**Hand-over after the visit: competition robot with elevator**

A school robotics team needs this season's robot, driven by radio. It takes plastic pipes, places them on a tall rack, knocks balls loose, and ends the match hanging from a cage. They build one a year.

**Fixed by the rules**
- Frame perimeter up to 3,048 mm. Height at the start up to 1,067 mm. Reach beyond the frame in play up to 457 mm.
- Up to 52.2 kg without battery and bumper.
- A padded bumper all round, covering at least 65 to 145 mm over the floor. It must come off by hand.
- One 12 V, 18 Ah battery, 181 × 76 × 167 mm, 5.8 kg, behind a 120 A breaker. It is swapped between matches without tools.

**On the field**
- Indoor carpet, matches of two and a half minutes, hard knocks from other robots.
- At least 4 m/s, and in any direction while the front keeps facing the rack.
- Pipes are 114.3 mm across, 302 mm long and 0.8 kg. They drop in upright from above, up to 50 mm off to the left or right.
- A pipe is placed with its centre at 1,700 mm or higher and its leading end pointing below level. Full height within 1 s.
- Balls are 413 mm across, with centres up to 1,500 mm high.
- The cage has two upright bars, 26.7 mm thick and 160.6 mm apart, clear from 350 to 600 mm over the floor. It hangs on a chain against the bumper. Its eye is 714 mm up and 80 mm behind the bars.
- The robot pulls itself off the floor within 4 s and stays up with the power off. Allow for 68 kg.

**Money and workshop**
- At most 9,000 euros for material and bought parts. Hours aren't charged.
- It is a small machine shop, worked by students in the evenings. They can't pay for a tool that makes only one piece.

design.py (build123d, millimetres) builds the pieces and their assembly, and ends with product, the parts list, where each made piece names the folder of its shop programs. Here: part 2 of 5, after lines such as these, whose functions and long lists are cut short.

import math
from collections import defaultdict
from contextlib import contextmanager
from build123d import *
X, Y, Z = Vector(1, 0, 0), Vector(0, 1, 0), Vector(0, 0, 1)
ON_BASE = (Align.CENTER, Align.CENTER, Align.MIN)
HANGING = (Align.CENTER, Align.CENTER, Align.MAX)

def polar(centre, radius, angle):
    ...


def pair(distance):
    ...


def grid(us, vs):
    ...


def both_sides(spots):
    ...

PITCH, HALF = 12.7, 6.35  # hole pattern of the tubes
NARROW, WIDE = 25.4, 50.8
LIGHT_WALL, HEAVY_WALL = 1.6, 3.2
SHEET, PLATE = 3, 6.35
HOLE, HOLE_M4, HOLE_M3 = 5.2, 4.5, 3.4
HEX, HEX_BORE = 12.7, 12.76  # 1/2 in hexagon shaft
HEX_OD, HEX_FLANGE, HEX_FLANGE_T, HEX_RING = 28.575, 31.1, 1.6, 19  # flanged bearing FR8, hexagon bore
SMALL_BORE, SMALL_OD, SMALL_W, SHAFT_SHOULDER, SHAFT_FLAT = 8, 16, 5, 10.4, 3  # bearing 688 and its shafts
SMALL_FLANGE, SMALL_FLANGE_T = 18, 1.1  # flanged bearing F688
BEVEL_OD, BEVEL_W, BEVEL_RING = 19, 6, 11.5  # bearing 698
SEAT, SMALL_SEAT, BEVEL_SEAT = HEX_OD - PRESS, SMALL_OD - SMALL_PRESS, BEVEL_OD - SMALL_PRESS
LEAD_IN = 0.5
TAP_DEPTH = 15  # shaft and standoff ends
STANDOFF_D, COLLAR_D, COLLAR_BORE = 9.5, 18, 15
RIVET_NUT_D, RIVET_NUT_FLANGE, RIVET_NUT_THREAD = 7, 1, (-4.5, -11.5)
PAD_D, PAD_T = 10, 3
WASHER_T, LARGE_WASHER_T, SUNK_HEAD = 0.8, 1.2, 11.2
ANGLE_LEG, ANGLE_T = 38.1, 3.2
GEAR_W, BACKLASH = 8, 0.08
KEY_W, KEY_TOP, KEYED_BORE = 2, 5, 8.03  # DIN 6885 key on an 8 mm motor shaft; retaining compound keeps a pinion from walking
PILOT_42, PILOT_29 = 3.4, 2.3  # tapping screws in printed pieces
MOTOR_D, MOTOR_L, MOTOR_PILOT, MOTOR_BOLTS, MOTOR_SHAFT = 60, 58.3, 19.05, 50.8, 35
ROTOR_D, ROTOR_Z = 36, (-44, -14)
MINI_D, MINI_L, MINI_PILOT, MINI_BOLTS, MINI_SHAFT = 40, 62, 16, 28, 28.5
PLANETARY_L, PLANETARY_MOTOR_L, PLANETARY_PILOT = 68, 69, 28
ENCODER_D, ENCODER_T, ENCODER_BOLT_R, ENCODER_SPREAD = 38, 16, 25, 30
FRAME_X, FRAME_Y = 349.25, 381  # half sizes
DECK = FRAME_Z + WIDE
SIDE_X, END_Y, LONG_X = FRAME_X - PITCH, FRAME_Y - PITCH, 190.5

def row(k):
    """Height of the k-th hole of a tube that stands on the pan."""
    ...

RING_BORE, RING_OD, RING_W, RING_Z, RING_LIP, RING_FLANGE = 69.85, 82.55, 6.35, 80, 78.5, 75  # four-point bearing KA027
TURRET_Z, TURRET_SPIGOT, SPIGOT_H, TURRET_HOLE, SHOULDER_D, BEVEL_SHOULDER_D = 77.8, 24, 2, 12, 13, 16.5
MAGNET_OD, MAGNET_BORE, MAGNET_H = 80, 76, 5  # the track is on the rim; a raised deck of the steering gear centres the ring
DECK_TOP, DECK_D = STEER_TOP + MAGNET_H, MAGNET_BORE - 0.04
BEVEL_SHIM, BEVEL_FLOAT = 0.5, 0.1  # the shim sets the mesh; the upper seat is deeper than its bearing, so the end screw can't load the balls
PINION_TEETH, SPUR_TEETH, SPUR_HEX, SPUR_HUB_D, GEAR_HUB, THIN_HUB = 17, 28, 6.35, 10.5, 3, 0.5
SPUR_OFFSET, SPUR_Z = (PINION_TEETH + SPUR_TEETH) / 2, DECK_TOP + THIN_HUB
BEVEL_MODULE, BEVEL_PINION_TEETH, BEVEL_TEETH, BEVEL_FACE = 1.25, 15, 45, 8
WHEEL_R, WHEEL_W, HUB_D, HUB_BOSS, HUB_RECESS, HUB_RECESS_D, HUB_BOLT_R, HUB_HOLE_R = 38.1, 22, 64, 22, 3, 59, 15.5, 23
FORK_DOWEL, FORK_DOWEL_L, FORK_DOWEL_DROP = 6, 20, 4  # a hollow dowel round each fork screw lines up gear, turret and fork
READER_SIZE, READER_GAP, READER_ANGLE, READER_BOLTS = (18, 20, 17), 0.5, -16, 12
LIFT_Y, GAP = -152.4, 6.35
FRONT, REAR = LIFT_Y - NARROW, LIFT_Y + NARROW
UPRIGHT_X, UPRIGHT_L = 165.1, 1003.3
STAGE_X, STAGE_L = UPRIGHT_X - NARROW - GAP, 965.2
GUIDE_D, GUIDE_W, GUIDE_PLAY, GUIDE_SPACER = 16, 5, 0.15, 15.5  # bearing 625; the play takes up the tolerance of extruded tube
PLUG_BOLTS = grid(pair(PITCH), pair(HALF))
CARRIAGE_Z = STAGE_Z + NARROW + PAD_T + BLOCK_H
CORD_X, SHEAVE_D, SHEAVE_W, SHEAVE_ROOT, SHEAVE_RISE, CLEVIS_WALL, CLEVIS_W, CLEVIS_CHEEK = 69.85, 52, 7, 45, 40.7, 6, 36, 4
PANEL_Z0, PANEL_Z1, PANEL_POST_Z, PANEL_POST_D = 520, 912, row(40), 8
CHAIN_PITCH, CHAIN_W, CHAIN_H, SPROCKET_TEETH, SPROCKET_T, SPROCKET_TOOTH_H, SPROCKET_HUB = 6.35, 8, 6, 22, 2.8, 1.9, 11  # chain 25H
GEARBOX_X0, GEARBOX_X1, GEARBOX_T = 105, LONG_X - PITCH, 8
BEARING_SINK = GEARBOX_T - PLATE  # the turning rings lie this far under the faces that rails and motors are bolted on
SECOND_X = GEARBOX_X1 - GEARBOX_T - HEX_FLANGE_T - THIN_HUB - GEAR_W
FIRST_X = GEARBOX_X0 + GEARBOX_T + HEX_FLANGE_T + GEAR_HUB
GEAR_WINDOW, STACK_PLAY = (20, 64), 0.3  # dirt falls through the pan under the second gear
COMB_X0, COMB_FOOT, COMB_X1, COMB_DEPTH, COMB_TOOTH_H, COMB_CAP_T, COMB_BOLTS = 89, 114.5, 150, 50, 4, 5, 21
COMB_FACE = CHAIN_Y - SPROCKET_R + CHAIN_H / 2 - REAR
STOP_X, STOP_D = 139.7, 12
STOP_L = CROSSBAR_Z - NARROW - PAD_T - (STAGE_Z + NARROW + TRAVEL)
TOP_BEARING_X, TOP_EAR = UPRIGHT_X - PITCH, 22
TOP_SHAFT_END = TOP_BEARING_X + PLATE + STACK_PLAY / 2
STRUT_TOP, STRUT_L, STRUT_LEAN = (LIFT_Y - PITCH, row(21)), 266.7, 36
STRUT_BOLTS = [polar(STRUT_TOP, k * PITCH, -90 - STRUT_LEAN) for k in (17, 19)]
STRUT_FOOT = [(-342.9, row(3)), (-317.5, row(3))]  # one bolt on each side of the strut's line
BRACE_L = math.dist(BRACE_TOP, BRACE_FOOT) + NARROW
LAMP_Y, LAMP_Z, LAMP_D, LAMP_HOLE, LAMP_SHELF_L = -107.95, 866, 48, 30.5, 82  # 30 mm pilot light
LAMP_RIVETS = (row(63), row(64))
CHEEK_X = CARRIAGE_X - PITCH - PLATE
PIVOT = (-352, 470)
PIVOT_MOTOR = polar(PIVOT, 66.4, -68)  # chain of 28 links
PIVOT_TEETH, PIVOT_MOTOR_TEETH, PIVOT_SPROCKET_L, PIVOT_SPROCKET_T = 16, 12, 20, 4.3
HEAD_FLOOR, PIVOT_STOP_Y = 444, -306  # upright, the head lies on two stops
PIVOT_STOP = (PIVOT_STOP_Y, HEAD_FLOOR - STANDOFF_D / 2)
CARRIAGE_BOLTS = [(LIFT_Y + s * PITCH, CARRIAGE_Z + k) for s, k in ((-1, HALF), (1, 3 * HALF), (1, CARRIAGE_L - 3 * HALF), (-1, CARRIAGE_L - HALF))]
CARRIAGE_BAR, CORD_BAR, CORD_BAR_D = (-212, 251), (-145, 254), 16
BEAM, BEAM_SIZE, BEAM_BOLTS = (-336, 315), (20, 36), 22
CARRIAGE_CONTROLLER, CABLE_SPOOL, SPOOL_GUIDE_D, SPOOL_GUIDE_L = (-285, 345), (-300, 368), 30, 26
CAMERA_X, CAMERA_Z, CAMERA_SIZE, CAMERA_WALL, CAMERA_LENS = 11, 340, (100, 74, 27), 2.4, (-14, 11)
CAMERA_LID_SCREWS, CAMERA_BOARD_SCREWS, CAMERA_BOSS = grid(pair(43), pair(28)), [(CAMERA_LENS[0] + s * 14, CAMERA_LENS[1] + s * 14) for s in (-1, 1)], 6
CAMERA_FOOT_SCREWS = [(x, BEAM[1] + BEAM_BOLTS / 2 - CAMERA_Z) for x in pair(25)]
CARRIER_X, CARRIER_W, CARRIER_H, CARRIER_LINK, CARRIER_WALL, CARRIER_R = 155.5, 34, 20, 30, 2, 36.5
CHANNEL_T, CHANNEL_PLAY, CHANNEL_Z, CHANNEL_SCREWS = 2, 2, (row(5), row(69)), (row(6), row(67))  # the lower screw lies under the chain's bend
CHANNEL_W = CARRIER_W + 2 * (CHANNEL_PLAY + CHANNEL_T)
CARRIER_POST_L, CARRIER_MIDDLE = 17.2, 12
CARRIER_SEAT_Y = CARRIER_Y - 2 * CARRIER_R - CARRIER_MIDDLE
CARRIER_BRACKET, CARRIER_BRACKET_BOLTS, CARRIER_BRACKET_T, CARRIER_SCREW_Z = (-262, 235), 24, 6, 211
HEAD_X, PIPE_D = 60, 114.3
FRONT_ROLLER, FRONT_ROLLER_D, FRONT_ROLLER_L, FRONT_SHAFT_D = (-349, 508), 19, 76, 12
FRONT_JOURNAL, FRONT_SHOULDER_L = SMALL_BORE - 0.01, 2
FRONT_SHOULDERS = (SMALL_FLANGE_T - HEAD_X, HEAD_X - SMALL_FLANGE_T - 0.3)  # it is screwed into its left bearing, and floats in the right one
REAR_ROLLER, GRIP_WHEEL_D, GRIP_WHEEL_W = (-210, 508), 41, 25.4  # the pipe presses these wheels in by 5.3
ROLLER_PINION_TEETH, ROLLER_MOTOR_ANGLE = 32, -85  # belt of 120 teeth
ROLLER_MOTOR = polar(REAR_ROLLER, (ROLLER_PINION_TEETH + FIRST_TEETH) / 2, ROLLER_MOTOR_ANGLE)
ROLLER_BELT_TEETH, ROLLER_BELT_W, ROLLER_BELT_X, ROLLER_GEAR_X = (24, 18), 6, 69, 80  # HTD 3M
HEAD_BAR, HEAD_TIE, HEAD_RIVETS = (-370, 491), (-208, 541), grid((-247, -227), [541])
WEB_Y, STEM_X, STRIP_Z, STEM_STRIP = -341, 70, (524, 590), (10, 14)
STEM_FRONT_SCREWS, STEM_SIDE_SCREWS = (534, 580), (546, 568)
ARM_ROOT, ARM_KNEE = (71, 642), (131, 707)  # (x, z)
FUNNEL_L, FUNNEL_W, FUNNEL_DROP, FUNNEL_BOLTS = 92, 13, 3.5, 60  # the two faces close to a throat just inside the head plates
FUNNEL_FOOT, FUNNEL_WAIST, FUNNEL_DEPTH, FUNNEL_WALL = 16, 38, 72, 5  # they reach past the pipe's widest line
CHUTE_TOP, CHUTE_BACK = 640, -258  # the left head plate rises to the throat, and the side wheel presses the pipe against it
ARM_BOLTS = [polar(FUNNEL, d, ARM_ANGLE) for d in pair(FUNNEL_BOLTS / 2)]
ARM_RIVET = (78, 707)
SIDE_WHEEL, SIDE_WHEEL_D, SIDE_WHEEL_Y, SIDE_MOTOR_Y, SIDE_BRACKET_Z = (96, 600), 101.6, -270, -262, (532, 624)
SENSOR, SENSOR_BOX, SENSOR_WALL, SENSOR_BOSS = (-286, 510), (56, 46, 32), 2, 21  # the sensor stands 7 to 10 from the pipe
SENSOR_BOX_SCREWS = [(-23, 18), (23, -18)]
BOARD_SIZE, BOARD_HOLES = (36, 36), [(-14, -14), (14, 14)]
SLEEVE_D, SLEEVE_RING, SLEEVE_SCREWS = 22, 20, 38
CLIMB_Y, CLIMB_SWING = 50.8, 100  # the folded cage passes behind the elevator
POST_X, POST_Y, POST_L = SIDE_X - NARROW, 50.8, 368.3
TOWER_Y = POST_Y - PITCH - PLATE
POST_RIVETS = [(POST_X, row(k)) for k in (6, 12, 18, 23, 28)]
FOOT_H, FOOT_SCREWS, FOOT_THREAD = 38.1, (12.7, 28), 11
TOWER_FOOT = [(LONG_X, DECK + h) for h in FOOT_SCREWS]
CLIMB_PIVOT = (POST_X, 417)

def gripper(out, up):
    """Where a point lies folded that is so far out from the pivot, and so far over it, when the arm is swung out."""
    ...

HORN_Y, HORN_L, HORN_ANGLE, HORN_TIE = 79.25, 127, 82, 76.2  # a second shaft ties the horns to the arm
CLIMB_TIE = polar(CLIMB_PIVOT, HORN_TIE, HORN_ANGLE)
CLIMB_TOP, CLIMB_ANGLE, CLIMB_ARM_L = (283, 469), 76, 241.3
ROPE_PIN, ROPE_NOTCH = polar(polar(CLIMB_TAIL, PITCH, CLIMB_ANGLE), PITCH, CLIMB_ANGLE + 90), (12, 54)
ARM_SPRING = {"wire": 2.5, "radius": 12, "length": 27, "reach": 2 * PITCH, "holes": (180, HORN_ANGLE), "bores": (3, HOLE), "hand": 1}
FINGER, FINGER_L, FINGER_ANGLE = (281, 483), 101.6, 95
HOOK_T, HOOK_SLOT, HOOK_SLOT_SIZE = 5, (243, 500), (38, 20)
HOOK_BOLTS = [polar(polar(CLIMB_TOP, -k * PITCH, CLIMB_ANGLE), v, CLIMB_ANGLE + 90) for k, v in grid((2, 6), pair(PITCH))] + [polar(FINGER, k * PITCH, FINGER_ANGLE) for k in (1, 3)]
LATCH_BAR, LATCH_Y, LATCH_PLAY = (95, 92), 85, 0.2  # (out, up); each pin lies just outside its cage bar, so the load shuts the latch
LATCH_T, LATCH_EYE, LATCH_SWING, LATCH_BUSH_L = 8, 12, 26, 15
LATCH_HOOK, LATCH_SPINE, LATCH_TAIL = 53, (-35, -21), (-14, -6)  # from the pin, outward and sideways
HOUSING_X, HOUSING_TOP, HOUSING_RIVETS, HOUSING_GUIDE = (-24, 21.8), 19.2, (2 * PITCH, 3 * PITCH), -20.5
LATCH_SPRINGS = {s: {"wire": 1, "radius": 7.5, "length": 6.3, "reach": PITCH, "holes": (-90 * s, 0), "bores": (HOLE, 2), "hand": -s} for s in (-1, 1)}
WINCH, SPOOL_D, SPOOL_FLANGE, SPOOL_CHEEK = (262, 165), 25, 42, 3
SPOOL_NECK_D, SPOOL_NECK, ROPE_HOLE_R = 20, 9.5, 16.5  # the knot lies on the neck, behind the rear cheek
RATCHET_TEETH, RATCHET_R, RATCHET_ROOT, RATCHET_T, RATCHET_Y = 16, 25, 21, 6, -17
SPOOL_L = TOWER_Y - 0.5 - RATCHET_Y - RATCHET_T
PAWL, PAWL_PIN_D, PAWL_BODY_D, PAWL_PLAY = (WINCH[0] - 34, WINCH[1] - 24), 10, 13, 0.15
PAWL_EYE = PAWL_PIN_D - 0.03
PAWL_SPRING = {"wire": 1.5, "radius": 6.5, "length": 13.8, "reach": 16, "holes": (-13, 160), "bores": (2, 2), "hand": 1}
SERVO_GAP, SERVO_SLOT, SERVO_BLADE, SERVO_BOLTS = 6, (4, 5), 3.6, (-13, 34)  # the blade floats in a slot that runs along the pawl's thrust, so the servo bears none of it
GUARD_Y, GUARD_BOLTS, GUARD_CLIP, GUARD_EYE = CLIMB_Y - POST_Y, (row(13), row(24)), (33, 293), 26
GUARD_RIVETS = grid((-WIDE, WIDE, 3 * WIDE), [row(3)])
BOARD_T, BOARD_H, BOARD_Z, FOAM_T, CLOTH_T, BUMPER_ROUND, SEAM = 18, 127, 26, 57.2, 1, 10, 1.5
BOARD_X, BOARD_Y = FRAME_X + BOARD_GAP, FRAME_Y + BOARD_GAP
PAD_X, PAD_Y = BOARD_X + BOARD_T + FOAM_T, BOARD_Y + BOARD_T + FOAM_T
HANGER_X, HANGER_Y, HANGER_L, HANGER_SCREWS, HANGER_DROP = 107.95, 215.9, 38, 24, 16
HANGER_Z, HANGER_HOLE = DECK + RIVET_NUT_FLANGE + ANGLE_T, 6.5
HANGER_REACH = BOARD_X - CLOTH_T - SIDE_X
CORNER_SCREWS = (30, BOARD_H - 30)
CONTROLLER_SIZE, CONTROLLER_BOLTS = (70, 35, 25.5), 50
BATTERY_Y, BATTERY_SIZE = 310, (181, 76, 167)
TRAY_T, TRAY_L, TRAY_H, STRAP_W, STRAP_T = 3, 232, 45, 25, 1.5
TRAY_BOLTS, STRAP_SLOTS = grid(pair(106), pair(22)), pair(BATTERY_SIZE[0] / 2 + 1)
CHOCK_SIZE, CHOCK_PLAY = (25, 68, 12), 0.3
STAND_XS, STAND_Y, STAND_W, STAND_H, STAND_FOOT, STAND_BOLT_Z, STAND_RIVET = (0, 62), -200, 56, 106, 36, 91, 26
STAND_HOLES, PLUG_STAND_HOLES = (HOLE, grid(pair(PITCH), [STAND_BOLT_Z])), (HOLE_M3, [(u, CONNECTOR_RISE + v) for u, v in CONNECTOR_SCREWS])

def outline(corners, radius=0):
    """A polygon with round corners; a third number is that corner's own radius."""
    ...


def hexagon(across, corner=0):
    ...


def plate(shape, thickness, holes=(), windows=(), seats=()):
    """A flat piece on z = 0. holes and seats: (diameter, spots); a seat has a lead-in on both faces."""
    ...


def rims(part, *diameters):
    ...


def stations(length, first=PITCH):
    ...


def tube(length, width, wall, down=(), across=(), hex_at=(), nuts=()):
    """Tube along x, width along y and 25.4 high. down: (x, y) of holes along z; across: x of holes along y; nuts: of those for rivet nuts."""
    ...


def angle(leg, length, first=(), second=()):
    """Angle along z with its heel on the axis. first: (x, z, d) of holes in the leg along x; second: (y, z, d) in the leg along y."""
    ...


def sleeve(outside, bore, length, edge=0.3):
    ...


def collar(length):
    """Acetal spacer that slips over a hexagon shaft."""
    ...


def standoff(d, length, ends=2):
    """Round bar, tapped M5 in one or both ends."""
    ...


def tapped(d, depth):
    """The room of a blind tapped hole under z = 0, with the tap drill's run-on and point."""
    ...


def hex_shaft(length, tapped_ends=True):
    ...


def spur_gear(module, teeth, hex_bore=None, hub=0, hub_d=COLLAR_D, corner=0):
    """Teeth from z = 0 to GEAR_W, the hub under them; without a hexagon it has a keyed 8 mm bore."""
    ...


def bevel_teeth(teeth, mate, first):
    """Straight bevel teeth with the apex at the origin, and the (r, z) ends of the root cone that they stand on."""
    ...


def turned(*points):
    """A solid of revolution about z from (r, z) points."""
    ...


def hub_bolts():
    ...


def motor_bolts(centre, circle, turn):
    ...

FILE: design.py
def make_layshaft():
    return hex_shaft(GEARBOX_X1 - GEARBOX_X0 - 2 * BEARING_SINK, False)


def make_drive_shaft():
    return hex_shaft(2 * (GEARBOX_X1 - BEARING_SINK), False)


def make_top_shaft():
    return hex_shaft(2 * TOP_SHAFT_END)


def make_top_spacer():
    return collar(TOP_BEARING_X - HEX_FLANGE_T - STAGE_X - SPROCKET_T / 2 - SPROCKET_HUB - STACK_PLAY / 2)


def make_layshaft_spacer():
    return collar(SECOND_X - FIRST_X - GEAR_W - STACK_PLAY)


def make_sprocket_spacer():
    return collar(SECOND_X - STAGE_X - SPROCKET_T / 2 - SPROCKET_HUB)


def make_shaft_spacer():
    return collar(GEARBOX_X1 - GEARBOX_T - HEX_FLANGE_T - STAGE_X - SPROCKET_T / 2 - SPROCKET_HUB - STACK_PLAY)


def make_comb():
    """x across the robot, z from the stage bar's rear face backward; its teeth stand between the chain's rollers."""
    with BuildPart() as part:
        with Locations(((COMB_X0 + COMB_FOOT) / 2, 0)):
            Box(COMB_FOOT - COMB_X0, NARROW, COMB_FACE, align=ON_BASE)
        with Locations(((COMB_X0 + COMB_X1) / 2, 0, COMB_FACE)):
            Box(COMB_X1 - COMB_X0, NARROW, COMB_DEPTH - COMB_FACE, align=ON_BASE)
        with Locations((STAGE_X, 0, COMB_FACE)), GridLocations(0, CHAIN_PITCH, 1, 4):
            Box(SPROCKET_T, CHAIN_PITCH - 3.5, COMB_TOOTH_H, align=HANGING)
        with Locations(*[(STAGE_X + d, 0) for d in pair(COMB_BOLTS / 2)]):
            Hole(HOLE_M4 / 2)
        with Locations(*[Pos(STAGE_X - k * PITCH, 0) * Rot(X=180) for k in (2, 3)]):
            add(tapped(5, TAP_DEPTH + 2), mode=Mode.SUBTRACT)
    return part.part


def make_comb_cap():
    return plate(outline([(-16, -11), (16, -11), (16, 11), (-16, 11)], 3), COMB_CAP_T, [(4, grid(pair(COMB_BOLTS / 2), [0]))])


def make_stop_rod():
    return standoff(STOP_D, STOP_L, 1)


# ---------------------------------------------------------------- braces and brackets
def square_tube(length, wall=LIGHT_WALL):
    return tube(length, NARROW, wall, grid(stations(length), [0]), stations(length))


def make_strut():
    return square_tube(STRUT_L)


def make_strut_gusset():
    (y0, z0), (y1, _) = STRUT_FOOT
    top = polar(STRUT_BOLTS[0], 11, 90 - STRUT_LEAN)
    corners = [(y0 - 10, z0 - 10), (y1 + 10, z0 - 10), polar(top, 11, -STRUT_LEAN), polar(top, 11, 180 - STRUT_LEAN), (y0 - 10, z0 + 6)]
    return plate(outline(corners, 5), SHEET, [(HOLE, STRUT_FOOT + STRUT_BOLTS)])


def make_light_brace():
    return tube(BRACE_L, NARROW, LIGHT_WALL, [(PITCH, 0), (BRACE_L - PITCH, 0)])


def make_lamp_shelf():
    rivets = [(LAMP_Z - z, y, HOLE) for z, y in grid(LAMP_RIVETS, pair(LAMP_Y - LIFT_Y - PITCH))]
    return angle(WIDE, LAMP_SHELF_L, [(NARROW, 0, LAMP_HOLE)], rivets)


def stand(d, holes):
    """Bent bracket: it rises along z in front of y = 0, and its foot runs toward -y."""
    with BuildPart() as part:
        corners = [(0, 0, 2 * SHEET), (0, STAND_H), (-SHEET, STAND_H), (-SHEET, SHEET, SHEET), (-STAND_FOOT, SHEET), (-STAND_FOOT, 0)]
        extrude(Plane.YZ * outline(corners), STAND_W / 2, both=True)
        with Locations(*grid(pair(PITCH), [-STAND_RIVET])):
            Hole(HOLE / 2)
        with Locations(*[Pos(x, 0, z) * Rot(X=90) for x, z in holes]):
            Hole(d / 2)
    return part.part


def make_stand():
    return stand(*STAND_HOLES)


def make_plug_stand():
    return stand(*PLUG_STAND_HOLES)


def make_battery_tray():
    inside = BATTERY_SIZE[1] / 2 + TRAY_T
    side = [(inside + TRAY_T, 0, 2 * TRAY_T), (inside + TRAY_T, TRAY_H, 0), (inside, TRAY_H, 0), (inside, TRAY_T, TRAY_T)]
    with BuildPart() as part:
        extrude(Plane.YZ * outline(side + [(-y, z, r) for y, z, r in side[::-1]]), TRAY_L / 2, both=True)
        with BuildSketch():
            with Locations(*TRAY_BOLTS):
                Circle(HOLE / 2)
            with Locations(*grid(STRAP_SLOTS, [0])):
                SlotOverall(STRAP_W + 6, 5, rotation=90)
        extrude(amount=TRAY_T, mode=Mode.SUBTRACT)
    return part.part


def make_battery_chock():
    """Lies on the tray against the battery's end at x = 0, with a notch for the strap."""
    with BuildPart() as part:
        with BuildSketch():
            RectangleRounded(*CHOCK_SIZE[:2], 3, align=(Align.MIN, Align.CENTER))
            Rectangle(8, STRAP_W + 6, mode=Mode.SUBTRACT)
        extrude(amount=CHOCK_SIZE[2])
        with Locations(*[(x - BATTERY_SIZE[0] / 2 - CHOCK_PLAY, y) for x, y in TRAY_BOLTS if x > 0]):
            Hole(2.75)
    return part.part


# ---------------------------------------------------------------- carriage
def encoder_bolts(centre, tail):
    return [polar(centre, ENCODER_BOLT_R, tail + a) for a in pair(ENCODER_SPREAD)]


def make_carriage_plate():
    corners = [(-376, 494, 21), (-332, 494, 21), (-278, 410, 20), (-195, 280, 30), (REAR, 268, 8), (REAR, CARRIAGE_Z, 5), (-185, CARRIAGE_Z, 10), (-290, 228, 20), (-376, 290, 12)]
    clear = [(CARRIAGE_BAR[0] + u, CARRIAGE_BAR[1] + v) for u, v in PLUG_BOLTS] + [CORD_BAR, PIVOT_STOP] + motor_bolts(PIVOT_MOTOR, MOTOR_BOLTS, 0)
    holes = [(HOLE, clear), (5, CARRIAGE_BOLTS + [CABLE_SPOOL] + motor_bolts(CARRIER_BRACKET, CARRIER_BRACKET_BOLTS, 90)), (4, encoder_bolts(PIVOT, -60)),
             (HOLE_M4, motor_bolts(BEAM, BEAM_BOLTS, 90) + motor_bolts(CARRIAGE_CONTROLLER, CONTROLLER_BOLTS, 0)), (PLANETARY_PILOT + 0.2, [PIVOT_MOTOR])]
    windows = [outline([(-316, 272), (-222, 272), (-246, 322), (-316, 322)], 8), outline([(-238, 228), (-188, 228), (-188, 176)], 6)]
    return plate(outline(corners), PLATE, holes, windows, [(SEAT, [PIVOT])])


def make_cord_bar():
    with BuildPart() as part:
        add(standoff(CORD_BAR_D, 2 * CHEEK_X))
        for z in (CHEEK_X - CORD_X, CHEEK_X + CORD_X):
            with Locations((0, 0, z - 2)):
                add(sleeve(CORD_BAR_D + 2, CORD_BAR_D - 4, 4, 0), mode=Mode.SUBTRACT)
    return part.part


def make_camera_beam():
    """Along x; z = 0 is its back."""
    depth, height = BEAM_SIZE
    with BuildPart() as part:
        Box(2 * CHEEK_X, height, depth, align=ON_BASE)
        with Locations((0, 0, depth)):
            Box(2 * CHEEK_X, 6, 6, align=HANGING, mode=Mode.SUBTRACT)
        chamfer(part.edges().filter_by(Axis.X).group_by(Axis.Z)[-1], 2.5)
        with Locations(*[Pos(s * CHEEK_X, y, depth / 2) * Rot(Y=90 * s) for s, y in grid((-1, 1), pair(BEAM_BOLTS / 2))], *[(CAMERA_X + x, BEAM_BOLTS / 2, depth) for x, _ in CAMERA_FOOT_SCREWS]):
            Hole(PILOT_42 / 2, 16)
    return part.part


def make_camera_housing():
    w, h, depth = CAMERA_SIZE
    with BuildPart() as part:
        with BuildSketch():
            RectangleRounded(w, h, 5)
        extrude(amount=depth)
        with BuildSketch(Plane.XY.offset(CAMERA_WALL)):
            RectangleRounded(w - 2 * CAMERA_WALL, h - 2 * CAMERA_WALL, 3)
            with Locations(*[(x * 1.07, y * 1.13) for x, y in CAMERA_LID_SCREWS]):
                RectangleRounded(14, 15, 4, mode=Mode.SUBTRACT)
        extrude(amount=depth, mode=Mode.SUBTRACT)
        with Locations(*CAMERA_BOARD_SCREWS):
            Cylinder(3.5, CAMERA_WALL + CAMERA_BOSS, align=ON_BASE)
            Hole(PILOT_29 / 2)
        with Locations(*[(x, y, depth) for x, y in CAMERA_LID_SCREWS]):
            Hole(PILOT_29 / 2, 12)
        with Locations(*CAMERA_FOOT_SCREWS):
            Hole(HOLE_M4 / 2)
        with Locations((-22, 8)):  # the camera's lead leaves at the back
            Hole(6)
    return part.part


def make_camera_lid():
    w, h, _ = CAMERA_SIZE
    with BuildPart() as part:
        with BuildSketch():
            RectangleRounded(w, h, 5)
        extrude(amount=SHEET)
        chamfer(part.edges().group_by(Axis.Z)[-1], 1)
        with Locations(CAMERA_LENS):
            Hole(8)
        with Locations(*CAMERA_LID_SCREWS):
            Hole(HOLE_M3 / 2)
    return part.part


def make_cable_spool():
    r = SPOOL_GUIDE_D / 2
    with BuildPart() as part:
        add(turned((0, 0), (r, 0), (r, 3), (r - 5, 8), (r - 5, SPOOL_GUIDE_L - 8), (r, SPOOL_GUIDE_L - 3), (r, SPOOL_GUIDE_L), (0, SPOOL_GUIDE_L)))
        with Locations((0, 0, SPOOL_GUIDE_L)):
            CounterBoreHole(2.75, 5.5, 2)
    return part.part


def make_carrier_bracket():
    """Holds the moving end of the cable chain; x = 0 lies on the carriage plate."""
    wall = CARRIER_SEAT_Y - CARRIER_BRACKET[0]
    with BuildPart() as part:
        extrude(Plane.XZ.offset(-wall) * outline([(0, -47), (88, -47, 4), (88, -7, 4), (14, -7, 4), (14, 30, 3), (0, 30)]), CARRIER_BRACKET_T, dir=-Y)
        extrude(Plane.YZ * outline([(wall, -47), (12, -20, 6), (12, 30, 6), (wall, 30)]), CARRIER_BRACKET_T, dir=X)
        extrude(Plane.XY.offset(-27) * outline([(0, wall), (44, wall), (6, 0), (0, 0)]), 4)
        with Locations(*[Pos(0, 0, z) * Rot(Y=90) for z in pair(CARRIER_BRACKET_BOLTS / 2)], Pos(UPRIGHT_X - CHEEK_X - PLATE, 0, CARRIER_SCREW_Z - CARRIER_BRACKET[1]) * Rot(X=90)):
            Hole(2.75)
    return part.part


def make_carrier_post():
    return sleeve(PANEL_POST_D, 5, CARRIER_POST_L)  # tapped right through


def make_carrier_guide():
    """Channel along x, its back on z = 0."""
    half = CHANNEL_W / 2
    with BuildPart() as part:
        section = both_sides([(half, 0), (half, CARRIER_H), (half - CHANNEL_T, CARRIER_H), (half - CHANNEL_T, CHANNEL_T)][::-1])
        extrude(Plane.YZ * outline(section), CHANNEL_Z[1] - CHANNEL_Z[0], dir=X)
        with Locations(*[(z - CHANNEL_Z[0], CARRIER_X - UPRIGHT_X) for z in CHANNEL_SCREWS]):
            Hole(HOLE / 2)
    return part.part


# ---------------------------------------------------------------- head
def pulley_width(pitch, width):
    return width + 2 + 0.6 * pitch


def make_pivot_shaft():
    return hex_shaft(2 * (CHEEK_X + PLATE) + ENCODER_T + PIVOT_SPROCKET_L)


def make_pivot_spacer():
    return collar(CHEEK_X - HEX_FLANGE_T - HEAD_X - PLATE)


def make_pivot_stop():
    return standoff(STANDOFF_D, CHEEK_X - HEAD_X + 1, 1)


def head_plate(top, extra):
    """top: the corners of the upper edge, from the rear to the web."""
    corners = [(-379, HEAD_FLOOR, 16), (-186, HEAD_FLOOR, 10), (-186, 530, 10), (-200, 552, 8), *top, (WEB_Y, 522, 3.5), (-379, 519, 8)]
    side_screws = grid([WEB_Y + STEM_STRIP[1] / 2], STEM_SIDE_SCREWS)
    holes = [(HOLE, [HEAD_BAR, HEAD_TIE]), (HOLE_M4, side_screws), (MINI_PILOT + 0.2, [ROLLER_MOTOR]), *extra]
    holes.append((2, [polar(PIVOT, HEX_BORE / math.sqrt(3), 60 * k) for k in range(6)]))  # reliefs in the corners of the hexagon
    windows = [Pos(*PIVOT) * hexagon(HEX_BORE), outline([(-326, 455), (-238, 455), (-238, 478), (-326, 478)], 8)]
    return plate(outline(corners), PLATE, holes, windows, [(SEAT, [REAR_ROLLER]), (SMALL_SEAT, [FRONT_ROLLER])])


def make_head_plate():
    return head_plate([(-300, 552, 8), (-322, STRIP_Z[1], 6), (WEB_Y, STRIP_Z[1], 1)], [(HOLE, HEAD_RIVETS), (HOLE_M4, motor_bolts(ROLLER_MOTOR, MINI_BOLTS, 0))])


def make_left_head_plate():
    sensor_screws = [(SENSOR[0] + u, SENSOR[1] + v) for u, v in SENSOR_BOX_SCREWS]
    return head_plate([(CHUTE_BACK, 552, 10), (CHUTE_BACK, CHUTE_TOP, 8), (WEB_Y, CHUTE_TOP, 1)], [(22, [SENSOR]), (HOLE_M3, sensor_screws)])


def make_head_bar():
    with BuildPart() as part:
        Box(PITCH, PITCH, 2 * HEAD_X)
        with Locations(*[Pos(0, 0, k * PITCH) * Rot(X=90) for k in range(-3, 4)]):
            Hole(HOLE / 2)
        with Locations(Pos(0, 0, HEAD_X), Pos(0, 0, -HEAD_X) * Rot(X=180)):
            add(tapped(5, 12), mode=Mode.SUBTRACT)
    return part.part


def make_head_tie():
    return standoff(STANDOFF_D, 2 * HEAD_X)


def make_front_shaft():
    """Along z from the middle of the head; the pulley sits on the long end."""
    (left, right), end = FRONT_SHOULDERS, ROLLER_BELT_X + pulley_width(3, ROLLER_BELT_W)
    start = left - SMALL_W + 0.2
    with BuildPart() as part:
        for d, z0, z1 in ((FRONT_JOURNAL, start, end), (SHAFT_SHOULDER, left, right), (FRONT_SHAFT_D, left + FRONT_SHOULDER_L, right - FRONT_SHOULDER_L)):
            with Locations((0, 0, z0)):
                Cylinder(d / 2, z1 - z0, align=ON_BASE)
        chamfer([rims(part, FRONT_JOURNAL).sort_by(Axis.Z)[k] for k in (0, -1)], LEAD_IN)
        with Locations((SHAFT_FLAT, 0, ROLLER_BELT_X)):  # flat for the pulley's D bore
            Box(2, SMALL_BORE, end, align=(Align.MIN, Align.CENTER, Align.MIN), mode=Mode.SUBTRACT)
        with Locations((0, 0, end), Pos(0, 0, start) * Rot(X=180)):
            add(tapped(4, 9), mode=Mode.SUBTRACT)
    return part.part


def make_rear_shaft():
    return hex_shaft(HEAD_X + PLATE + ROLLER_GEAR_X + GEAR_W)


def make_roller_spacer():
    return collar(HEAD_X - HEX_FLANGE_T - 1.5 * GRIP_WHEEL_W)


def make_roller_gear_spacer():
    return collar(ROLLER_GEAR_X - GEAR_HUB - HEAD_X - PLATE)


def make_roller_pinion():
    return spur_gear(1, ROLLER_PINION_TEETH)


def make_stem_strip():
    """Corner bar between a head plate and the web; z runs up from its middle."""
    middle = sum(STRIP_Z) / 2
    with BuildPart() as part:
        Box(*STEM_STRIP, STRIP_Z[1] - STRIP_Z[0])
        with Locations(*[Pos(0, 0, z - middle) * Rot(X=90) for z in STEM_FRONT_SCREWS], *[Pos(0, 0, z - middle) * Rot(Y=90) for z in STEM_SIDE_SCREWS]):
            Hole(2)
    return part.part


def make_web():
    side = [(HEAD_X - 1, 519, 2), (HEAD_X - 1, 528, 3.5), (STEM_X, 528, 2), (STEM_X, ARM_ROOT[1] - 1, 4), (*ARM_KNEE, 6), (131, 754, 6), (64, 754, 6), (24, 716, 14)]
    return plate(outline(both_sides(side)), SHEET, [(HOLE, both_sides([ARM_RIVET])), (HOLE_M4, both_sides(ARM_BOLTS) + grid(pair(HEAD_X - STEM_STRIP[0] / 2), STEM_FRONT_SCREWS))])


def make_ball_arm():
    corners = [(*ARM_ROOT, 3), (186, 766, 20), (190, 808, 30), (197, 863, 7), (176, 863, 7), (148, 808, 40), (100, 762, 40), (64, 715, 15), (58, 654, 5)]
    return plate(outline(corners), SHEET, [(HOLE, [ARM_RIVET]), (HOLE_M4, ARM_BOLTS)])


def make_funnel_strip():
    """Along x, with its foot on z = 0; the pipe slides on its face toward +y. It thins to pass the side wheel."""
    face = FUNNEL_W / 2
    section = [(face, 0), (face, FUNNEL_DEPTH), (face - FUNNEL_WALL, FUNNEL_DEPTH, 2), (face - FUNNEL_WALL, FUNNEL_WAIST, 10), (-face, FUNNEL_FOOT, 10), (-face, 0)]
    with BuildPart() as part:
        extrude(Plane.YZ * outline(section), FUNNEL_L / 2, both=True)
        with Locations(*grid(pair(FUNNEL_BOLTS / 2), [0])):
            Cylinder(PILOT_42 / 2, FUNNEL_FOOT, align=ON_BASE, mode=Mode.SUBTRACT)
    return part.part


def make_grip_pad():
    return plate(outline([(-17, -8), (17, -8), (17, 8), (-17, 8)], 2), 2)


def make_side_bracket():
    middle, heel = sum(SIDE_BRACKET_Z) / 2, SIDE_MOTOR_Y - ANGLE_T
    x, z = SIDE_WHEEL[0] - HEAD_X - PLATE, SIDE_WHEEL[1] - middle
    first = [(x, z, MINI_PILOT + 0.2)] + [(x, z + d, HOLE_M4) for d in pair(MINI_BOLTS / 2)]
    return angle(WIDE, SIDE_BRACKET_Z[1] - SIDE_BRACKET_Z[0], first, [(y - heel, h - middle, HOLE) for y, h in HEAD_RIVETS])


def make_sensor_box():
    """A cup with its floor on z = 0; its rim lies on the head plate."""
    w, h, depth = SENSOR_BOX
    with BuildPart() as part:
        with BuildSketch():
            RectangleRounded(w, h, 4)
        extrude(amount=depth)
        with BuildSketch(Plane.XY.offset(SENSOR_WALL)):
            RectangleRounded(w - 2 * SENSOR_WALL, h - 2 * SENSOR_WALL, 2)
            with Locations(*[(u * 1.09, v * 1.11) for u, v in SENSOR_BOX_SCREWS]):
                RectangleRounded(11, 11, 3, mode=Mode.SUBTRACT)
        extrude(amount=depth, mode=Mode.SUBTRACT)
        with Locations(*BOARD_HOLES, *grid(pair(SLEEVE_SCREWS / 2), [0])):
            Cylinder(3.5, SENSOR_WALL + SENSOR_BOSS, align=ON_BASE)
            Hole(PILOT_29 / 2)
        with Locations(*[(u, v, depth) for u, v in SENSOR_BOX_SCREWS]):
            Hole(PILOT_29 / 2, 12)
        with Locations((0, h / 2, depth)):  # way in for the leads
            Box(12, 3 * SENSOR_WALL, 14, align=HANGING, mode=Mode.SUBTRACT)
    return part.part


def make_sensor_board():
    w, h = BOARD_SIZE
    return plate(outline([(-w / 2, -h / 2), (w / 2, -h / 2), (w / 2, h / 2), (-w / 2, h / 2)]), 1.6, [(3.2, BOARD_HOLES)])


def make_sleeve_ring():
    """Its foot lies on z = 0, and the sleeve runs through it along y."""
    with BuildPart() as part:
        with BuildSketch(Plane.XZ):
            with Locations((0, 1.5)):
                Rectangle(SLEEVE_SCREWS + 10, 3)
            Rectangle(16, SLEEVE_RING, align=(Align.CENTER, Align.MIN))
            with Locations((0, SLEEVE_RING)):
                Circle(SLEEVE_D / 2 + 3.5)
                Circle(SLEEVE_D / 2 + 0.5, mode=Mode.SUBTRACT)
        extrude(amount=10, both=True)
        with Locations(*grid(pair(SLEEVE_SCREWS / 2), [0])):
            Hole(HOLE_M3 / 2)
    return part.part


# ---------------------------------------------------------------- climber
def make_climber_post():
    return square_tube(POST_L)


def make_horn():
    return tube(HORN_L, NARROW, LIGHT_WALL, [(PITCH + ARM_SPRING["reach"], 0)], hex_at=(PITCH, PITCH + HORN_TIE))


def make_finger():
    return square_tube(FINGER_L)


def make_climber_arm():
    with BuildPart() as part:
        add(tube(CLIMB_ARM_L, WIDE, HEAVY_WALL, grid(stations(CLIMB_ARM_L), (-PITCH, 0, PITCH))))
        with BuildSketch(Plane.XZ.offset(NARROW)):  # the rope swings through this notch as the arm goes out
            SlotCenterPoint((0, 0), (ROPE_NOTCH[1], 0), ROPE_NOTCH[0])
        extrude(amount=-HEAVY_WALL, mode=Mode.SUBTRACT)
    return part.part


def make_rope_thimble():
    return sleeve(STANDOFF_D, HOLE, NARROW - 2 * HEAVY_WALL - 0.4)


def make_tower_foot():
    """Stands on the long rail, between the tower plates."""
    with BuildPart() as part:
        Box(NARROW, 2 * TOWER_Y, FOOT_H, align=ON_BASE)
        with Locations(*[Pos(0, y) * Rot(X=180) for y in pair(PITCH)]):
            add(tapped(5, TAP_DEPTH), mode=Mode.SUBTRACT)
        with Locations(*[Pos(0, s * TOWER_Y, z) * Rot(X=-90 * s) for s, z in grid((-1, 1), FOOT_SCREWS)]):
            add(tapped(5, FOOT_THREAD), mode=Mode.SUBTRACT)
    return part.part


def spring_hole(centre, spring, end):
    """The hole for one leg of a torsion spring."""
    return spring["bores"][end], [polar(centre, spring["reach"], spring["holes"][end])]


def servo_bolts():
    return [(PAWL[0], PAWL[1] + d) for d in SERVO_BOLTS]


def tower_plate(holes, seats, windows=()):
    x, z = CLIMB_PIVOT
    corners = [(LONG_X - PITCH, DECK + 2), (x + PITCH, DECK + 2), (x + PITCH, z - 37, 10), (x + 27, z - 17, 10), (x + 27, z + 27, 20), (x - 33, z + 27, 15), (212, 312, 25), (LONG_X - PITCH, WINCH[1], 25)]
    return plate(outline(corners, 6), PLATE, [(HOLE, POST_RIVETS + TOWER_FOOT), (PAWL_PIN_D + 0.2, [PAWL]), *holes], windows, [(SEAT, [CLIMB_PIVOT, *seats])])


def make_front_tower_plate():
    return tower_plate([(HOLE_M4, servo_bolts()), spring_hole(PAWL, PAWL_SPRING, 1), spring_hole(CLIMB_PIVOT, ARM_SPRING, 0)], [WINCH])

def make_rear_tower_plate():
    window = outline([(214, 215), (290, 215), (290, 370), (268, 370), (234, 302, 20)], 8)
    return tower_plate([(HOLE, motor_bolts(WINCH, MOTOR_BOLTS, 90)), (PLANETARY_PILOT + 0.2, [WINCH]), (4, encoder_bolts(CLIMB_PIVOT, 180))], [], [window])


def make_hook_plate():
    out, up = LATCH_BAR
    corners = [(*gripper(out + 26, up + 23), 6), (250, 536, 20), (300, 536, 10), (340, 500, 14), (328, 398, 14), (290, 378), (240, 390), (250, 464, 12), (*gripper(out - 26, up + 23), 6)]
    windows = [Pos(*spot) * Rot(Z=HORN_ANGLE) * hexagon(HEX_BORE) for spot in (CLIMB_PIVOT, CLIMB_TIE)]
    windows.append(Pos(*gripper(out, up)) * Rot(Z=CLIMB_SWING) * Rectangle(NARROW + LATCH_PLAY, NARROW + LATCH_PLAY))
    windows.append(Pos(*HOOK_SLOT) * Rot(Z=CLIMB_SWING - 90) * SlotOverall(*HOOK_SLOT_SIZE))
    return plate(outline(corners, 8), HOOK_T, [(HOLE, HOOK_BOLTS)], windows)


def make_latch_bar():
    length = 2 * (LATCH_Y + PITCH)
    return tube(length, NARROW, HEAVY_WALL, [(x, 0) for k in range(1, 5) for x in (k * PITCH, length - k * PITCH)])


def latch_housing(s):
    """Round the rear (1) or front (-1) end of the latch bar, with the latch's pin on z; x runs outward. Its cheek steers the cage bar in, and its two posts stop the latch."""
    (back, face), inner = HOUSING_X, PITCH + HOOK_T + LATCH_PLAY / 2 - LATCH_Y
    swing = math.radians(LATCH_SWING)
    lifted = (LATCH_TAIL[1] - back * math.sin(swing)) / math.cos(swing)
    plan = lambda corners, z: Plane.XY.offset(z) * outline([(x, s * y, *r) for x, y, *r in corners])
    strip = lambda x0, x1, y0, y1, z: plan([(x0, y0), (x1, y0), (x1, y1), (x0, y1)], z)
    with BuildPart() as part:
        extrude(strip(back, face, inner, PITCH, HOUSING_TOP), NARROW / 2 + HEAVY_WALL + HOUSING_TOP, dir=-Z)
        extrude(plan([(face, HOUSING_GUIDE), (50, HOUSING_GUIDE, 10), (80, -42, 2), (80, -48, 2), (face, -56)], HOUSING_TOP), 12, dir=-Z)
        for y0, y1 in ((LATCH_TAIL[0] - 12, LATCH_TAIL[0]), (lifted, PITCH)):
            extrude(strip(back, back + 7, y0, y1, HOUSING_TOP), LATCH_PLAY + LATCH_T, dir=Z)
        with Locations((0, 0, LATCH_PLAY)):
            Box(NARROW + 2 * LATCH_PLAY, 2 * LATCH_Y, NARROW + 2 * LATCH_PLAY, mode=Mode.SUBTRACT)
        with BuildSketch(Plane.XY.offset(PITCH)):  # room for the spring
            SlotCenterPoint((0, s * PITCH), (0, 0), 29)
        extrude(amount=HOUSING_TOP, mode=Mode.SUBTRACT)
        Cylinder(7, HOUSING_TOP, align=HANGING, mode=Mode.SUBTRACT)  # and for the pin's nut
        with Locations(*[(0, -s * y) for y in HOUSING_RIVETS]):
            Cylinder(HOLE / 2, HOUSING_TOP, align=HANGING, mode=Mode.SUBTRACT)
    return part.part


def make_latch_housing():
    return latch_housing(-1)


def make_rear_latch_housing():
    return latch_housing(1)


def make_latch():
    """It turns about the origin. The cage bar comes from +x, pushes the ramp aside, and is caught behind the hook's square face."""
    (inner, outer), (tail0, tail1) = LATCH_SPINE, LATCH_TAIL
    hook = [(LATCH_HOOK, outer, 3), (LATCH_HOOK, 3, 0.5), (LATCH_HOOK + 3, 3, 1), (90, inner + 6, 2), (86, inner, 2)]
    root = [(13, inner, 6), (-11, tail0, 2), (-26, tail0, 1), (-26, tail1, 1), (-11, tail1, 1), (-11, 11, 10), (19, 11, 6), (19, outer, 3)]
    return plate(outline(hook + root), LATCH_T, [(LATCH_EYE, [(0, 0)]), spring_hole((0, 0), LATCH_SPRINGS[1], 1)])


def make_latch_bush():
    return sleeve(LATCH_EYE - 0.1, HOLE, LATCH_BUSH_L)


def make_climber_shaft():
    return hex_shaft(2 * (HORN_Y + PITCH))


def make_climber_spacer():
    return collar(TOWER_Y - HEX_FLANGE_T - PITCH - HOOK_T)


def make_spring_collar():
    return collar(HORN_Y - PITCH - TOWER_Y - PLATE)


def make_tie_spacer():
    return collar(HORN_Y - NARROW - HOOK_T)


def make_servo_spacer():
    return sleeve(8, 4.2, SERVO_GAP, 0)


def make_ratchet_spacer():
    return collar(RATCHET_Y + TOWER_Y - HEX_FLANGE_T)


def make_spool():
    r, flange, neck, back = SPOOL_D / 2, SPOOL_FLANGE / 2, SPOOL_NECK_D / 2, SPOOL_L - SPOOL_NECK
    with BuildPart() as part:
        add(turned((0, 0), (flange, 0), (flange, SPOOL_CHEEK), (r, SPOOL_CHEEK), (r, back - SPOOL_CHEEK), (flange, back - SPOOL_CHEEK), (flange, back), (neck, back), (neck, SPOOL_L), (0, SPOOL_L)))
        extrude(hexagon(HEX_BORE), SPOOL_L, mode=Mode.SUBTRACT)
        with Locations((ROPE_HOLE_R, 0, back)):  # the rope is knotted behind this hole
            Hole(2.5, SPOOL_CHEEK)
    return part.part


def make_ratchet():
    """A steep flank lies on -y and faces -x."""
    corners = [polar((0, 0), r, -90 + 360 * k / RATCHET_TEETH + a) for k in range(RATCHET_TEETH) for r, a in ((RATCHET_ROOT, -4), (RATCHET_ROOT, 0), (RATCHET_R, 0), (RATCHET_R, 2.5))]
    return plate(outline(corners), RATCHET_T, windows=[hexagon(HEX_BORE)])


def make_pawl():
    tip, rise = WINCH[0] - PAWL[0] - 0.3, WINCH[1] - RATCHET_ROOT - PAWL[1] - 0.5
    corners = [(-9, -9, 8), (tip - 6, -8, 6), (tip, -5), (tip, rise), (tip - 1.5, rise), (tip - 8, -1, 4), (10, 3, 5), (5, 9, 5), (-9, 9, 8)]
    return plate(outline(corners), RATCHET_T, [(PAWL_EYE, [(0, 0)]), spring_hole((0, 0), PAWL_SPRING, 0)])


def make_pawl_pin():
    """z = 0 is the shoulder that the pawl is pressed against; the servo drives the slotted end above it."""
    ahead, behind = TOWER_Y + PLATE + SERVO_GAP - 0.5 + RATCHET_Y + RATCHET_T, TOWER_Y - RATCHET_Y - RATCHET_T - PAWL_PLAY
    with BuildPart() as part:
        with Locations((0, 0, ahead)):
            Cylinder(PAWL_PIN_D / 2, ahead + behind + PLATE, align=HANGING)
        chamfer(rims(part, PAWL_PIN_D), LEAD_IN)
        Cylinder(PAWL_BODY_D / 2, behind, align=HANGING)
        with Locations((0, 0, ahead)):
            Box(PAWL_BODY_D, *SERVO_SLOT, align=HANGING, mode=Mode.SUBTRACT)
    return part.part


def make_right_guard():
    """Its upper half is cut back for the horns and the cage."""
    corners = [(-110, DECK + 5), (GUARD_Y + PITCH, DECK + 5), (GUARD_Y + PITCH, 350), (-55, 380, 20), (-55, 548), (-110, 555)]
    return plate(outline(corners, 8), SHEET, [(5.5, grid([GUARD_Y], GUARD_BOLTS))])


def make_guard_spacer():
    return sleeve(STANDOFF_D, HOLE, FRAME_X - SHEET - POST_X - PITCH)


def make_left_guard():
    corners = [(-96, row(2) + 2), (175, row(2) + 2), (185, 125, 20), (221, 150), (221, 386, 20), (116, 360, 60), (5, 314, 60), (-74, 305, 25), (-96, 278)]
    return plate(outline(corners, 8), SHEET, [(HOLE, GUARD_RIVETS), (HOLE_M4, [GUARD_CLIP])])


def make_guard_clip():
    """A block on z = 0 with an eye along y for the radio's leads."""
    with BuildPart() as part:
        extrude(Plane.XZ * outline(both_sides([(10, 0), (10, GUARD_EYE + 10, 9)])), 8, both=True)
        with Locations(Pos(0, 0, GUARD_EYE) * Rot(X=90)):
            Hole(6.5)
        Cylinder(PILOT_42 / 2, 15, align=ON_BASE, mode=Mode.SUBTRACT)
    return part.part


# ---------------------------------------------------------------- bumper, in two halves; each piece is drawn for the front half
def hanger_screws(centres):
    return [(c + d, HANGER_Z - HANGER_DROP - BOARD_Z) for c, d in grid(centres, pair(HANGER_SCREWS / 2))]


def make_end_board():
    """z = 0 is its inner face."""
    half = BOARD_X + BOARD_T
    with BuildPart() as part:
        Box(2 * half, BOARD_H, BOARD_T, align=(Align.CENTER, Align.MIN, Align.MIN))
        with Locations(*[(x, y, BOARD_T) for x, y in grid(pair(half - BOARD_T / 2), CORNER_SCREWS)]):
            CounterSinkHole(2.1, 4.1, counter_sink_angle=90)
        with Locations(*hanger_screws(pair(HANGER_X))):
            Hole(1.5)
    return part.part


def make_side_board():
    """x runs from the end board to the seam."""
    with BuildPart() as part:
        Box(BOARD_Y - SEAM, BOARD_H, BOARD_T, align=(Align.MIN, Align.MIN, Align.CENTER))
        with Locations(*hanger_screws([BOARD_Y - HANGER_Y])):
            Hole(1.5)
        with Locations(*[Pos(0, y) * Rot(Y=-90) for y in CORNER_SCREWS]):
            Hole(1.4, 26)
    return part.part


def foam(start, end, mitres):
    """A run along x, z from the board outward, mitred where it meets the next."""
    with BuildPart() as part:
        with BuildSketch(Plane.YZ.offset(start - FOAM_T)):
            with Locations((0, FOAM_T / 2)):
                RectangleRounded(BOARD_H, FOAM_T, BUMPER_ROUND)
        extrude(amount=end - start + 2 * FOAM_T)
        with BuildSketch(Plane.XZ):
            Polygon((start, 0), (end, 0), (end + FOAM_T * (mitres > 1), FOAM_T), (start - FOAM_T, FOAM_T), align=None)
        extrude(amount=BOARD_H, both=True, mode=Mode.INTERSECT)
    return part.part


def make_end_foam():
    return foam(-BOARD_X - BOARD_T, BOARD_X + BOARD_T, 2)


def make_side_foam():
    return foam(0, BOARD_Y + BOARD_T - SEAM, 1)


def bumper_plan(grow=0):
    return outline(both_sides([(BOARD_X - grow, grow - BOARD_Y, 8 - grow), (BOARD_X - grow, grow - SEAM), (PAD_X + grow, grow - SEAM), (PAD_X + grow, -PAD_Y - grow)]))


def bumper_body(bottom):
    """The padded half, without its cloth."""
    with BuildPart(mode=Mode.PRIVATE) as part:
        extrude(Plane.XY.offset(bottom) * bumper_plan(), BOARD_H - bottom)
        outer = part.edges().filter_by(lambda e: abs(e.center().X) > PAD_X - 1 or e.center().Y < 1 - PAD_Y)
        fillet(outer.group_by(Axis.Z)[-1], BUMPER_ROUND)
    return part.part


def make_bumper_cover():
    with BuildPart() as part:
        add(bumper_body(-5))
        offset(amount=CLOTH_T, kind=Kind.ARC)
        add(bumper_body(-5), mode=Mode.SUBTRACT)
        split(bisect_by=Plane.XY, keep=Keep.TOP)
    return part.part


def make_bumper_sole():
    return plate(bumper_plan(CLOTH_T), CLOTH_T)


def make_bumper_hanger():
    """One leg lies over the rail; the other hangs between the rail and the board."""
    with BuildPart() as part:
        add(angle(NARROW, HANGER_L, [(HANGER_REACH, 0, HANGER_HOLE)]))
        with Locations(*[Pos(ANGLE_T, HANGER_DROP, z) * Rot(Y=90) for z in pair(HANGER_SCREWS / 2)]):
            CounterSinkHole(2.1, 4.05, counter_sink_angle=90)
    return part.part


# ---------------------------------------------------------------- bought parts
def make_screw(d, length):
    """Button head, ISO 7380."""
    head, height, socket = {3: (5.7, 1.65, 2), 4: (7.6, 2.2, 2.5), 5: (9.5, 2.75, 3)}[d]
    with BuildPart() as part:
        add(turned((0, -length), (0.38 * d, -length), (d / 2, 0.12 * d - length), (d / 2, 0), (head / 2, 0), (head / 2, 0.15 * height), (0.39 * head, 0.62 * height), (0.42 * d, height), (0, height)))
        extrude(Plane.XY.offset(height) * hexagon(socket), -0.65 * height, mode=Mode.SUBTRACT)
    return part.part


def make_cap_screw(length):
    """M5 socket cap, ISO 4762."""
    with BuildPart() as part:
        add(turned((0, -length), (1.9, -length), (2.5, 0.6 - length), (2.5, 0), (4.25, 0), (4.25, 4.5), (3.85, 5), (0, 5)))
        extrude(Plane.XY.offset(5) * hexagon(4), -2.75, mode=Mode.SUBTRACT)
    return part.part


def make_sunk_screw(length):
    """M5 countersunk, ISO 10642; its top lies on z = 0."""
    with BuildPart() as part:
        add(turned((0, -length), (2, -length), (2.5, 0.5 - length), (2.5, 2.5 - SUNK_HEAD / 2), (SUNK_HEAD / 2, 0), (0, 0)))
        extrude(hexagon(3), -2.2, mode=Mode.SUBTRACT)
    return part.part


def make_tapping_screw(d, length):
    return turned((0, -length), (0.1 * d, -length), (d / 2, 0.8 * d - length), (d / 2, 0), (0.95 * d, 0), (0.95 * d, 0.48 * d), (0.62 * d, 0.83 * d), (0, 0.83 * d))


def make_wood_screw(length):
    return turned((0, -length), (0.15, -length), (2, 4.8 - length), (2, -2), (4, 0), (0, 0))


def make_set_screw():
    return turned((0, -5), (1.5, -5), (2, -4.5), (2, 0), (0, 0))


def make_rivet(grip):
    """Blind rivet as set, its head on z = 0."""
    return turned((0, -grip - 4), (2.4, -grip - 4), (3.3, -grip - 2), (3.3, -grip), (2.5, -grip), (2.5, 0), (4.75, 0), (3.5, 1.1), (1.3, 1.5), (1.3, 0.5), (0, 0.5))


def make_lock_nut():
    """M5, ISO 7040."""
    with BuildPart() as part:
        extrude(hexagon(8), 4.7)
        Cylinder(3.6, 6.2, align=ON_BASE)
        Hole(2.5)
    return part.part


def make_rivet_nut():
    """M5, as set in a rail's wall; its flange lies on z = 0."""
    r, (start, end) = RIVET_NUT_D / 2, RIVET_NUT_THREAD
    return turned((2.8, RIVET_NUT_FLANGE), (5, RIVET_NUT_FLANGE), (5, 0), (r, 0), (r, -HEAVY_WALL), (4.5, -HEAVY_WALL), (4.5, start), (r, start - 0.5), (r, end), (2.5, end), (2.5, start), (2.8, start))


def make_wing_screw():
    """DIN 316 M5x16."""
    with BuildPart() as part:
        Cone(5, 4, 6.5, align=ON_BASE)
        extrude(Plane.XZ * outline(both_sides([(4, 2.3, 0), (12.5, 9, 2), (11, 13, 2), (7, 13, 1), (3, 6, 0)])), 1, both=True)
        Cylinder(2.5, 16, align=HANGING)
    return part.part


def spring_legs(spring):
    """Corner points of both legs: from the coil, out to a hole, and into it. Each end leans on the side of its hole that it pushes."""
    wire, radius, reach, legs = spring["wire"], spring["radius"], spring["reach"], []
    for s, hole, bore in zip((-1, 1), spring["holes"], spring["bores"]):
        wind = s * spring["hand"]
        end, z = hole - wind * math.degrees((bore - wire) / 2 / reach), s * (spring["length"] - wire - 0.2) / 2
        legs.append([(*polar((0, 0), radius, end - wind * math.degrees(math.acos(radius / reach))), z), (*polar((0, 0), reach, end), z), (*polar((0, 0), reach, end), z + s * 7)])
    return legs


def make_torsion_spring(spring):
    """Coils about z, right-hand (1) or left-hand (-1), drawn as a plain ring."""
    with BuildPart() as part:
        Cylinder(spring["radius"] + spring["wire"] / 2 + 0.1, spring["length"])
        Hole(spring["radius"] - spring["wire"] / 2 - 0.1)
        for leg in spring_legs(spring):
            with BuildLine() as path:
                FilletPolyline(*leg, radius=0.75 * spring["wire"])
            with BuildSketch(Plane(leg[0], z_dir=Vector(leg[1]) - leg[0])):
                Circle(spring["wire"] / 2)
            sweep(path=path.wire())
    return part.part


def make_shaft_washer():
    return sleeve(15, 5.3, LARGE_WASHER_T, 0)


def make_washer():
    return sleeve(9, 4.3, WASHER_T, 0)


def make_bevel_shim():
    return sleeve(12, 8.1, BEVEL_SHIM, 0)


def make_fork_dowel():
    return sleeve(FORK_DOWEL, 4.2, FORK_DOWEL_L)


def make_dowel(d, length):
    return turned((0, 0), (0.4 * d, 0), (d / 2, 0.1 * d), (d / 2, length - 0.1 * d), (0.4 * d, length), (0, length))


def make_pad():
    return turned((0, -PAD_T), (4.2, -PAD_T), (PAD_D / 2, 0), (0, 0))


def make_guide_bearing():
    return sleeve(GUIDE_D, 5, GUIDE_W)


def make_small_inner_ring():
    return sleeve(10.6, SMALL_BORE, SMALL_W, 0)


def make_small_outer_ring():
    return sleeve(SMALL_OD, 10.8, SMALL_W)


def make_bevel_inner_ring():
    return sleeve(BEVEL_RING, SMALL_BORE, BEVEL_W, 0)


def make_bevel_outer_ring():
    return sleeve(BEVEL_OD, BEVEL_RING + 0.7, BEVEL_W)


def make_flanged_bearing_inner_ring():
    return Pos(0, 0, SMALL_FLANGE_T - SMALL_W) * make_small_inner_ring()


def make_flanged_bearing_outer_ring():
    """The flange lies on z = 0."""
    r, back = SMALL_OD / 2, SMALL_FLANGE_T - SMALL_W
    return turned((5.4, back), (r - 0.3, back), (r, back + 0.3), (r, 0), (SMALL_FLANGE / 2, 0), (SMALL_FLANGE / 2, SMALL_FLANGE_T), (5.4, SMALL_FLANGE_T))


def make_steering_inner_ring():
    return sleeve(76, RING_BORE, RING_W, 0)


def make_steering_outer_ring():
    return sleeve(RING_OD, 76.2, RING_W)


def make_hex_inner_ring():
    with BuildPart() as part:
        with Locations((0, 0, -PLATE)):
            Cylinder(HEX_RING / 2, PLATE + HEX_FLANGE_T, align=ON_BASE)
        extrude(hexagon(HEX_BORE), PLATE, both=True, mode=Mode.SUBTRACT)
    return part.part


def make_hex_outer_ring():
    """The flange lies on z = 0."""
    r = HEX_RING / 2 + 0.1
    return turned((r, -PLATE), (HEX_OD / 2 - 0.3, -PLATE), (HEX_OD / 2, 0.3 - PLATE), (HEX_OD / 2, 0), (HEX_FLANGE / 2, 0), (HEX_FLANGE / 2, HEX_FLANGE_T), (r, HEX_FLANGE_T))


def make_tread():
    return sleeve(2 * WHEEL_R, HUB_D, WHEEL_W, 1)


def make_bevel_gear():
    teeth, (inner, outer) = bevel_teeth(BEVEL_TEETH, BEVEL_PINION_TEETH, 0.5)
    back = SPUR_OFFSET - WHEEL_W / 2 + HUB_RECESS
    with BuildPart() as part:
        add(turned((HUB_BOSS / 2, back - 4), (inner[0], back - 4), inner, outer, (outer[0], back), (HUB_BOSS / 2, back)))
        add(teeth)
        with Locations(*hub_bolts()):
            Hole(HOLE_M4 / 2)
    return part.part


BEVEL_SHAFT_TOP = SPUR_Z + GEAR_W - 0.2 - WHEEL_R


def make_bevel_pinion():
    teeth, (inner, outer) = bevel_teeth(BEVEL_PINION_TEETH, BEVEL_TEETH, 0)
    shoulder, neck = TURRET_Z - BEVEL_SHIM - WHEEL_R, DECK_TOP - 0.2 - WHEEL_R
    with BuildPart() as part:
        add(turned((0, inner[1]), inner, outer, (SHAFT_SHOULDER / 2, outer[1] + 1), (SHAFT_SHOULDER / 2, shoulder), (SMALL_BORE / 2, shoulder), (SMALL_BORE / 2, neck), (0, neck)))
        add(teeth)
        extrude(Plane.XY.offset(neck) * hexagon(SPUR_HEX), BEVEL_SHAFT_TOP - neck)
        with Locations((0, 0, BEVEL_SHAFT_TOP)):
            Hole(2, 10)
    return part.part


def make_magnet_ring():
    return sleeve(MAGNET_OD, MAGNET_BORE, MAGNET_H, 0)


def make_ring_reader():
    """It reads toward -x, at its lower end."""
    with BuildPart() as part:
        Box(*READER_SIZE, align=HANGING)
        with Locations(*grid([0], pair(READER_BOLTS / 2))):
            Hole(1.5, 7)
    return part.part


def make_motor():
    """The face is z = 0, and the shaft points to +z."""
    r = MOTOR_D / 2
    with BuildPart() as part:
        add(turned((0, -MOTOR_L), (r - 4, -MOTOR_L), (r, 4 - MOTOR_L), (r, -14), (r - 0.6, -13.5), (r, -13), (r, 0), (MOTOR_PILOT / 2, 0), (MOTOR_PILOT / 2, 3.5), (0, 3.5)))
        Hole(4.05, 53)
        with Locations((0, 0, sum(ROTOR_Z) / 2)):
            Cylinder(ROTOR_D / 2 + 0.5, ROTOR_Z[1] - ROTOR_Z[0] + 0.2, mode=Mode.SUBTRACT)
        with Locations(*grid(pair(MOTOR_BOLTS / 2), [0])):
            Hole(2.5, 9)
    return part.part


def keyed_shaft(length, inside):
    with BuildPart() as part:
        add(turned((0, -inside), (4, -inside), (4, length - 0.5), (3.5, length), (0, length)))
        with Locations((0, 0, 6)):
            Box(KEY_TOP - 0.15, KEY_W - 0.02, length - 7, align=(Align.MIN, Align.CENTER, Align.MIN))
    return part.part


def make_rotor():
    with BuildPart() as part:
        add(keyed_shaft(MOTOR_SHAFT, 52))
        with Locations((0, 0, sum(ROTOR_Z) / 2)):
            Cylinder(ROTOR_D / 2, ROTOR_Z[1] - ROTOR_Z[0])
    return part.part


def make_mini_gearmotor():
    r = MINI_D / 2
    with BuildPart() as part:
        add(turned((0, -MINI_L), (r - 4, -MINI_L), (r - 2.5, 1.5 - MINI_L), (r - 2.5, -22), (r, -22), (r, 0), (MINI_PILOT / 2, 0), (MINI_PILOT / 2, 2), (0, 2)))
        Hole(4.05, 16)
        with Locations(*grid(pair(MINI_BOLTS / 2), [0])):
            Hole(2, 9)
    return part.part
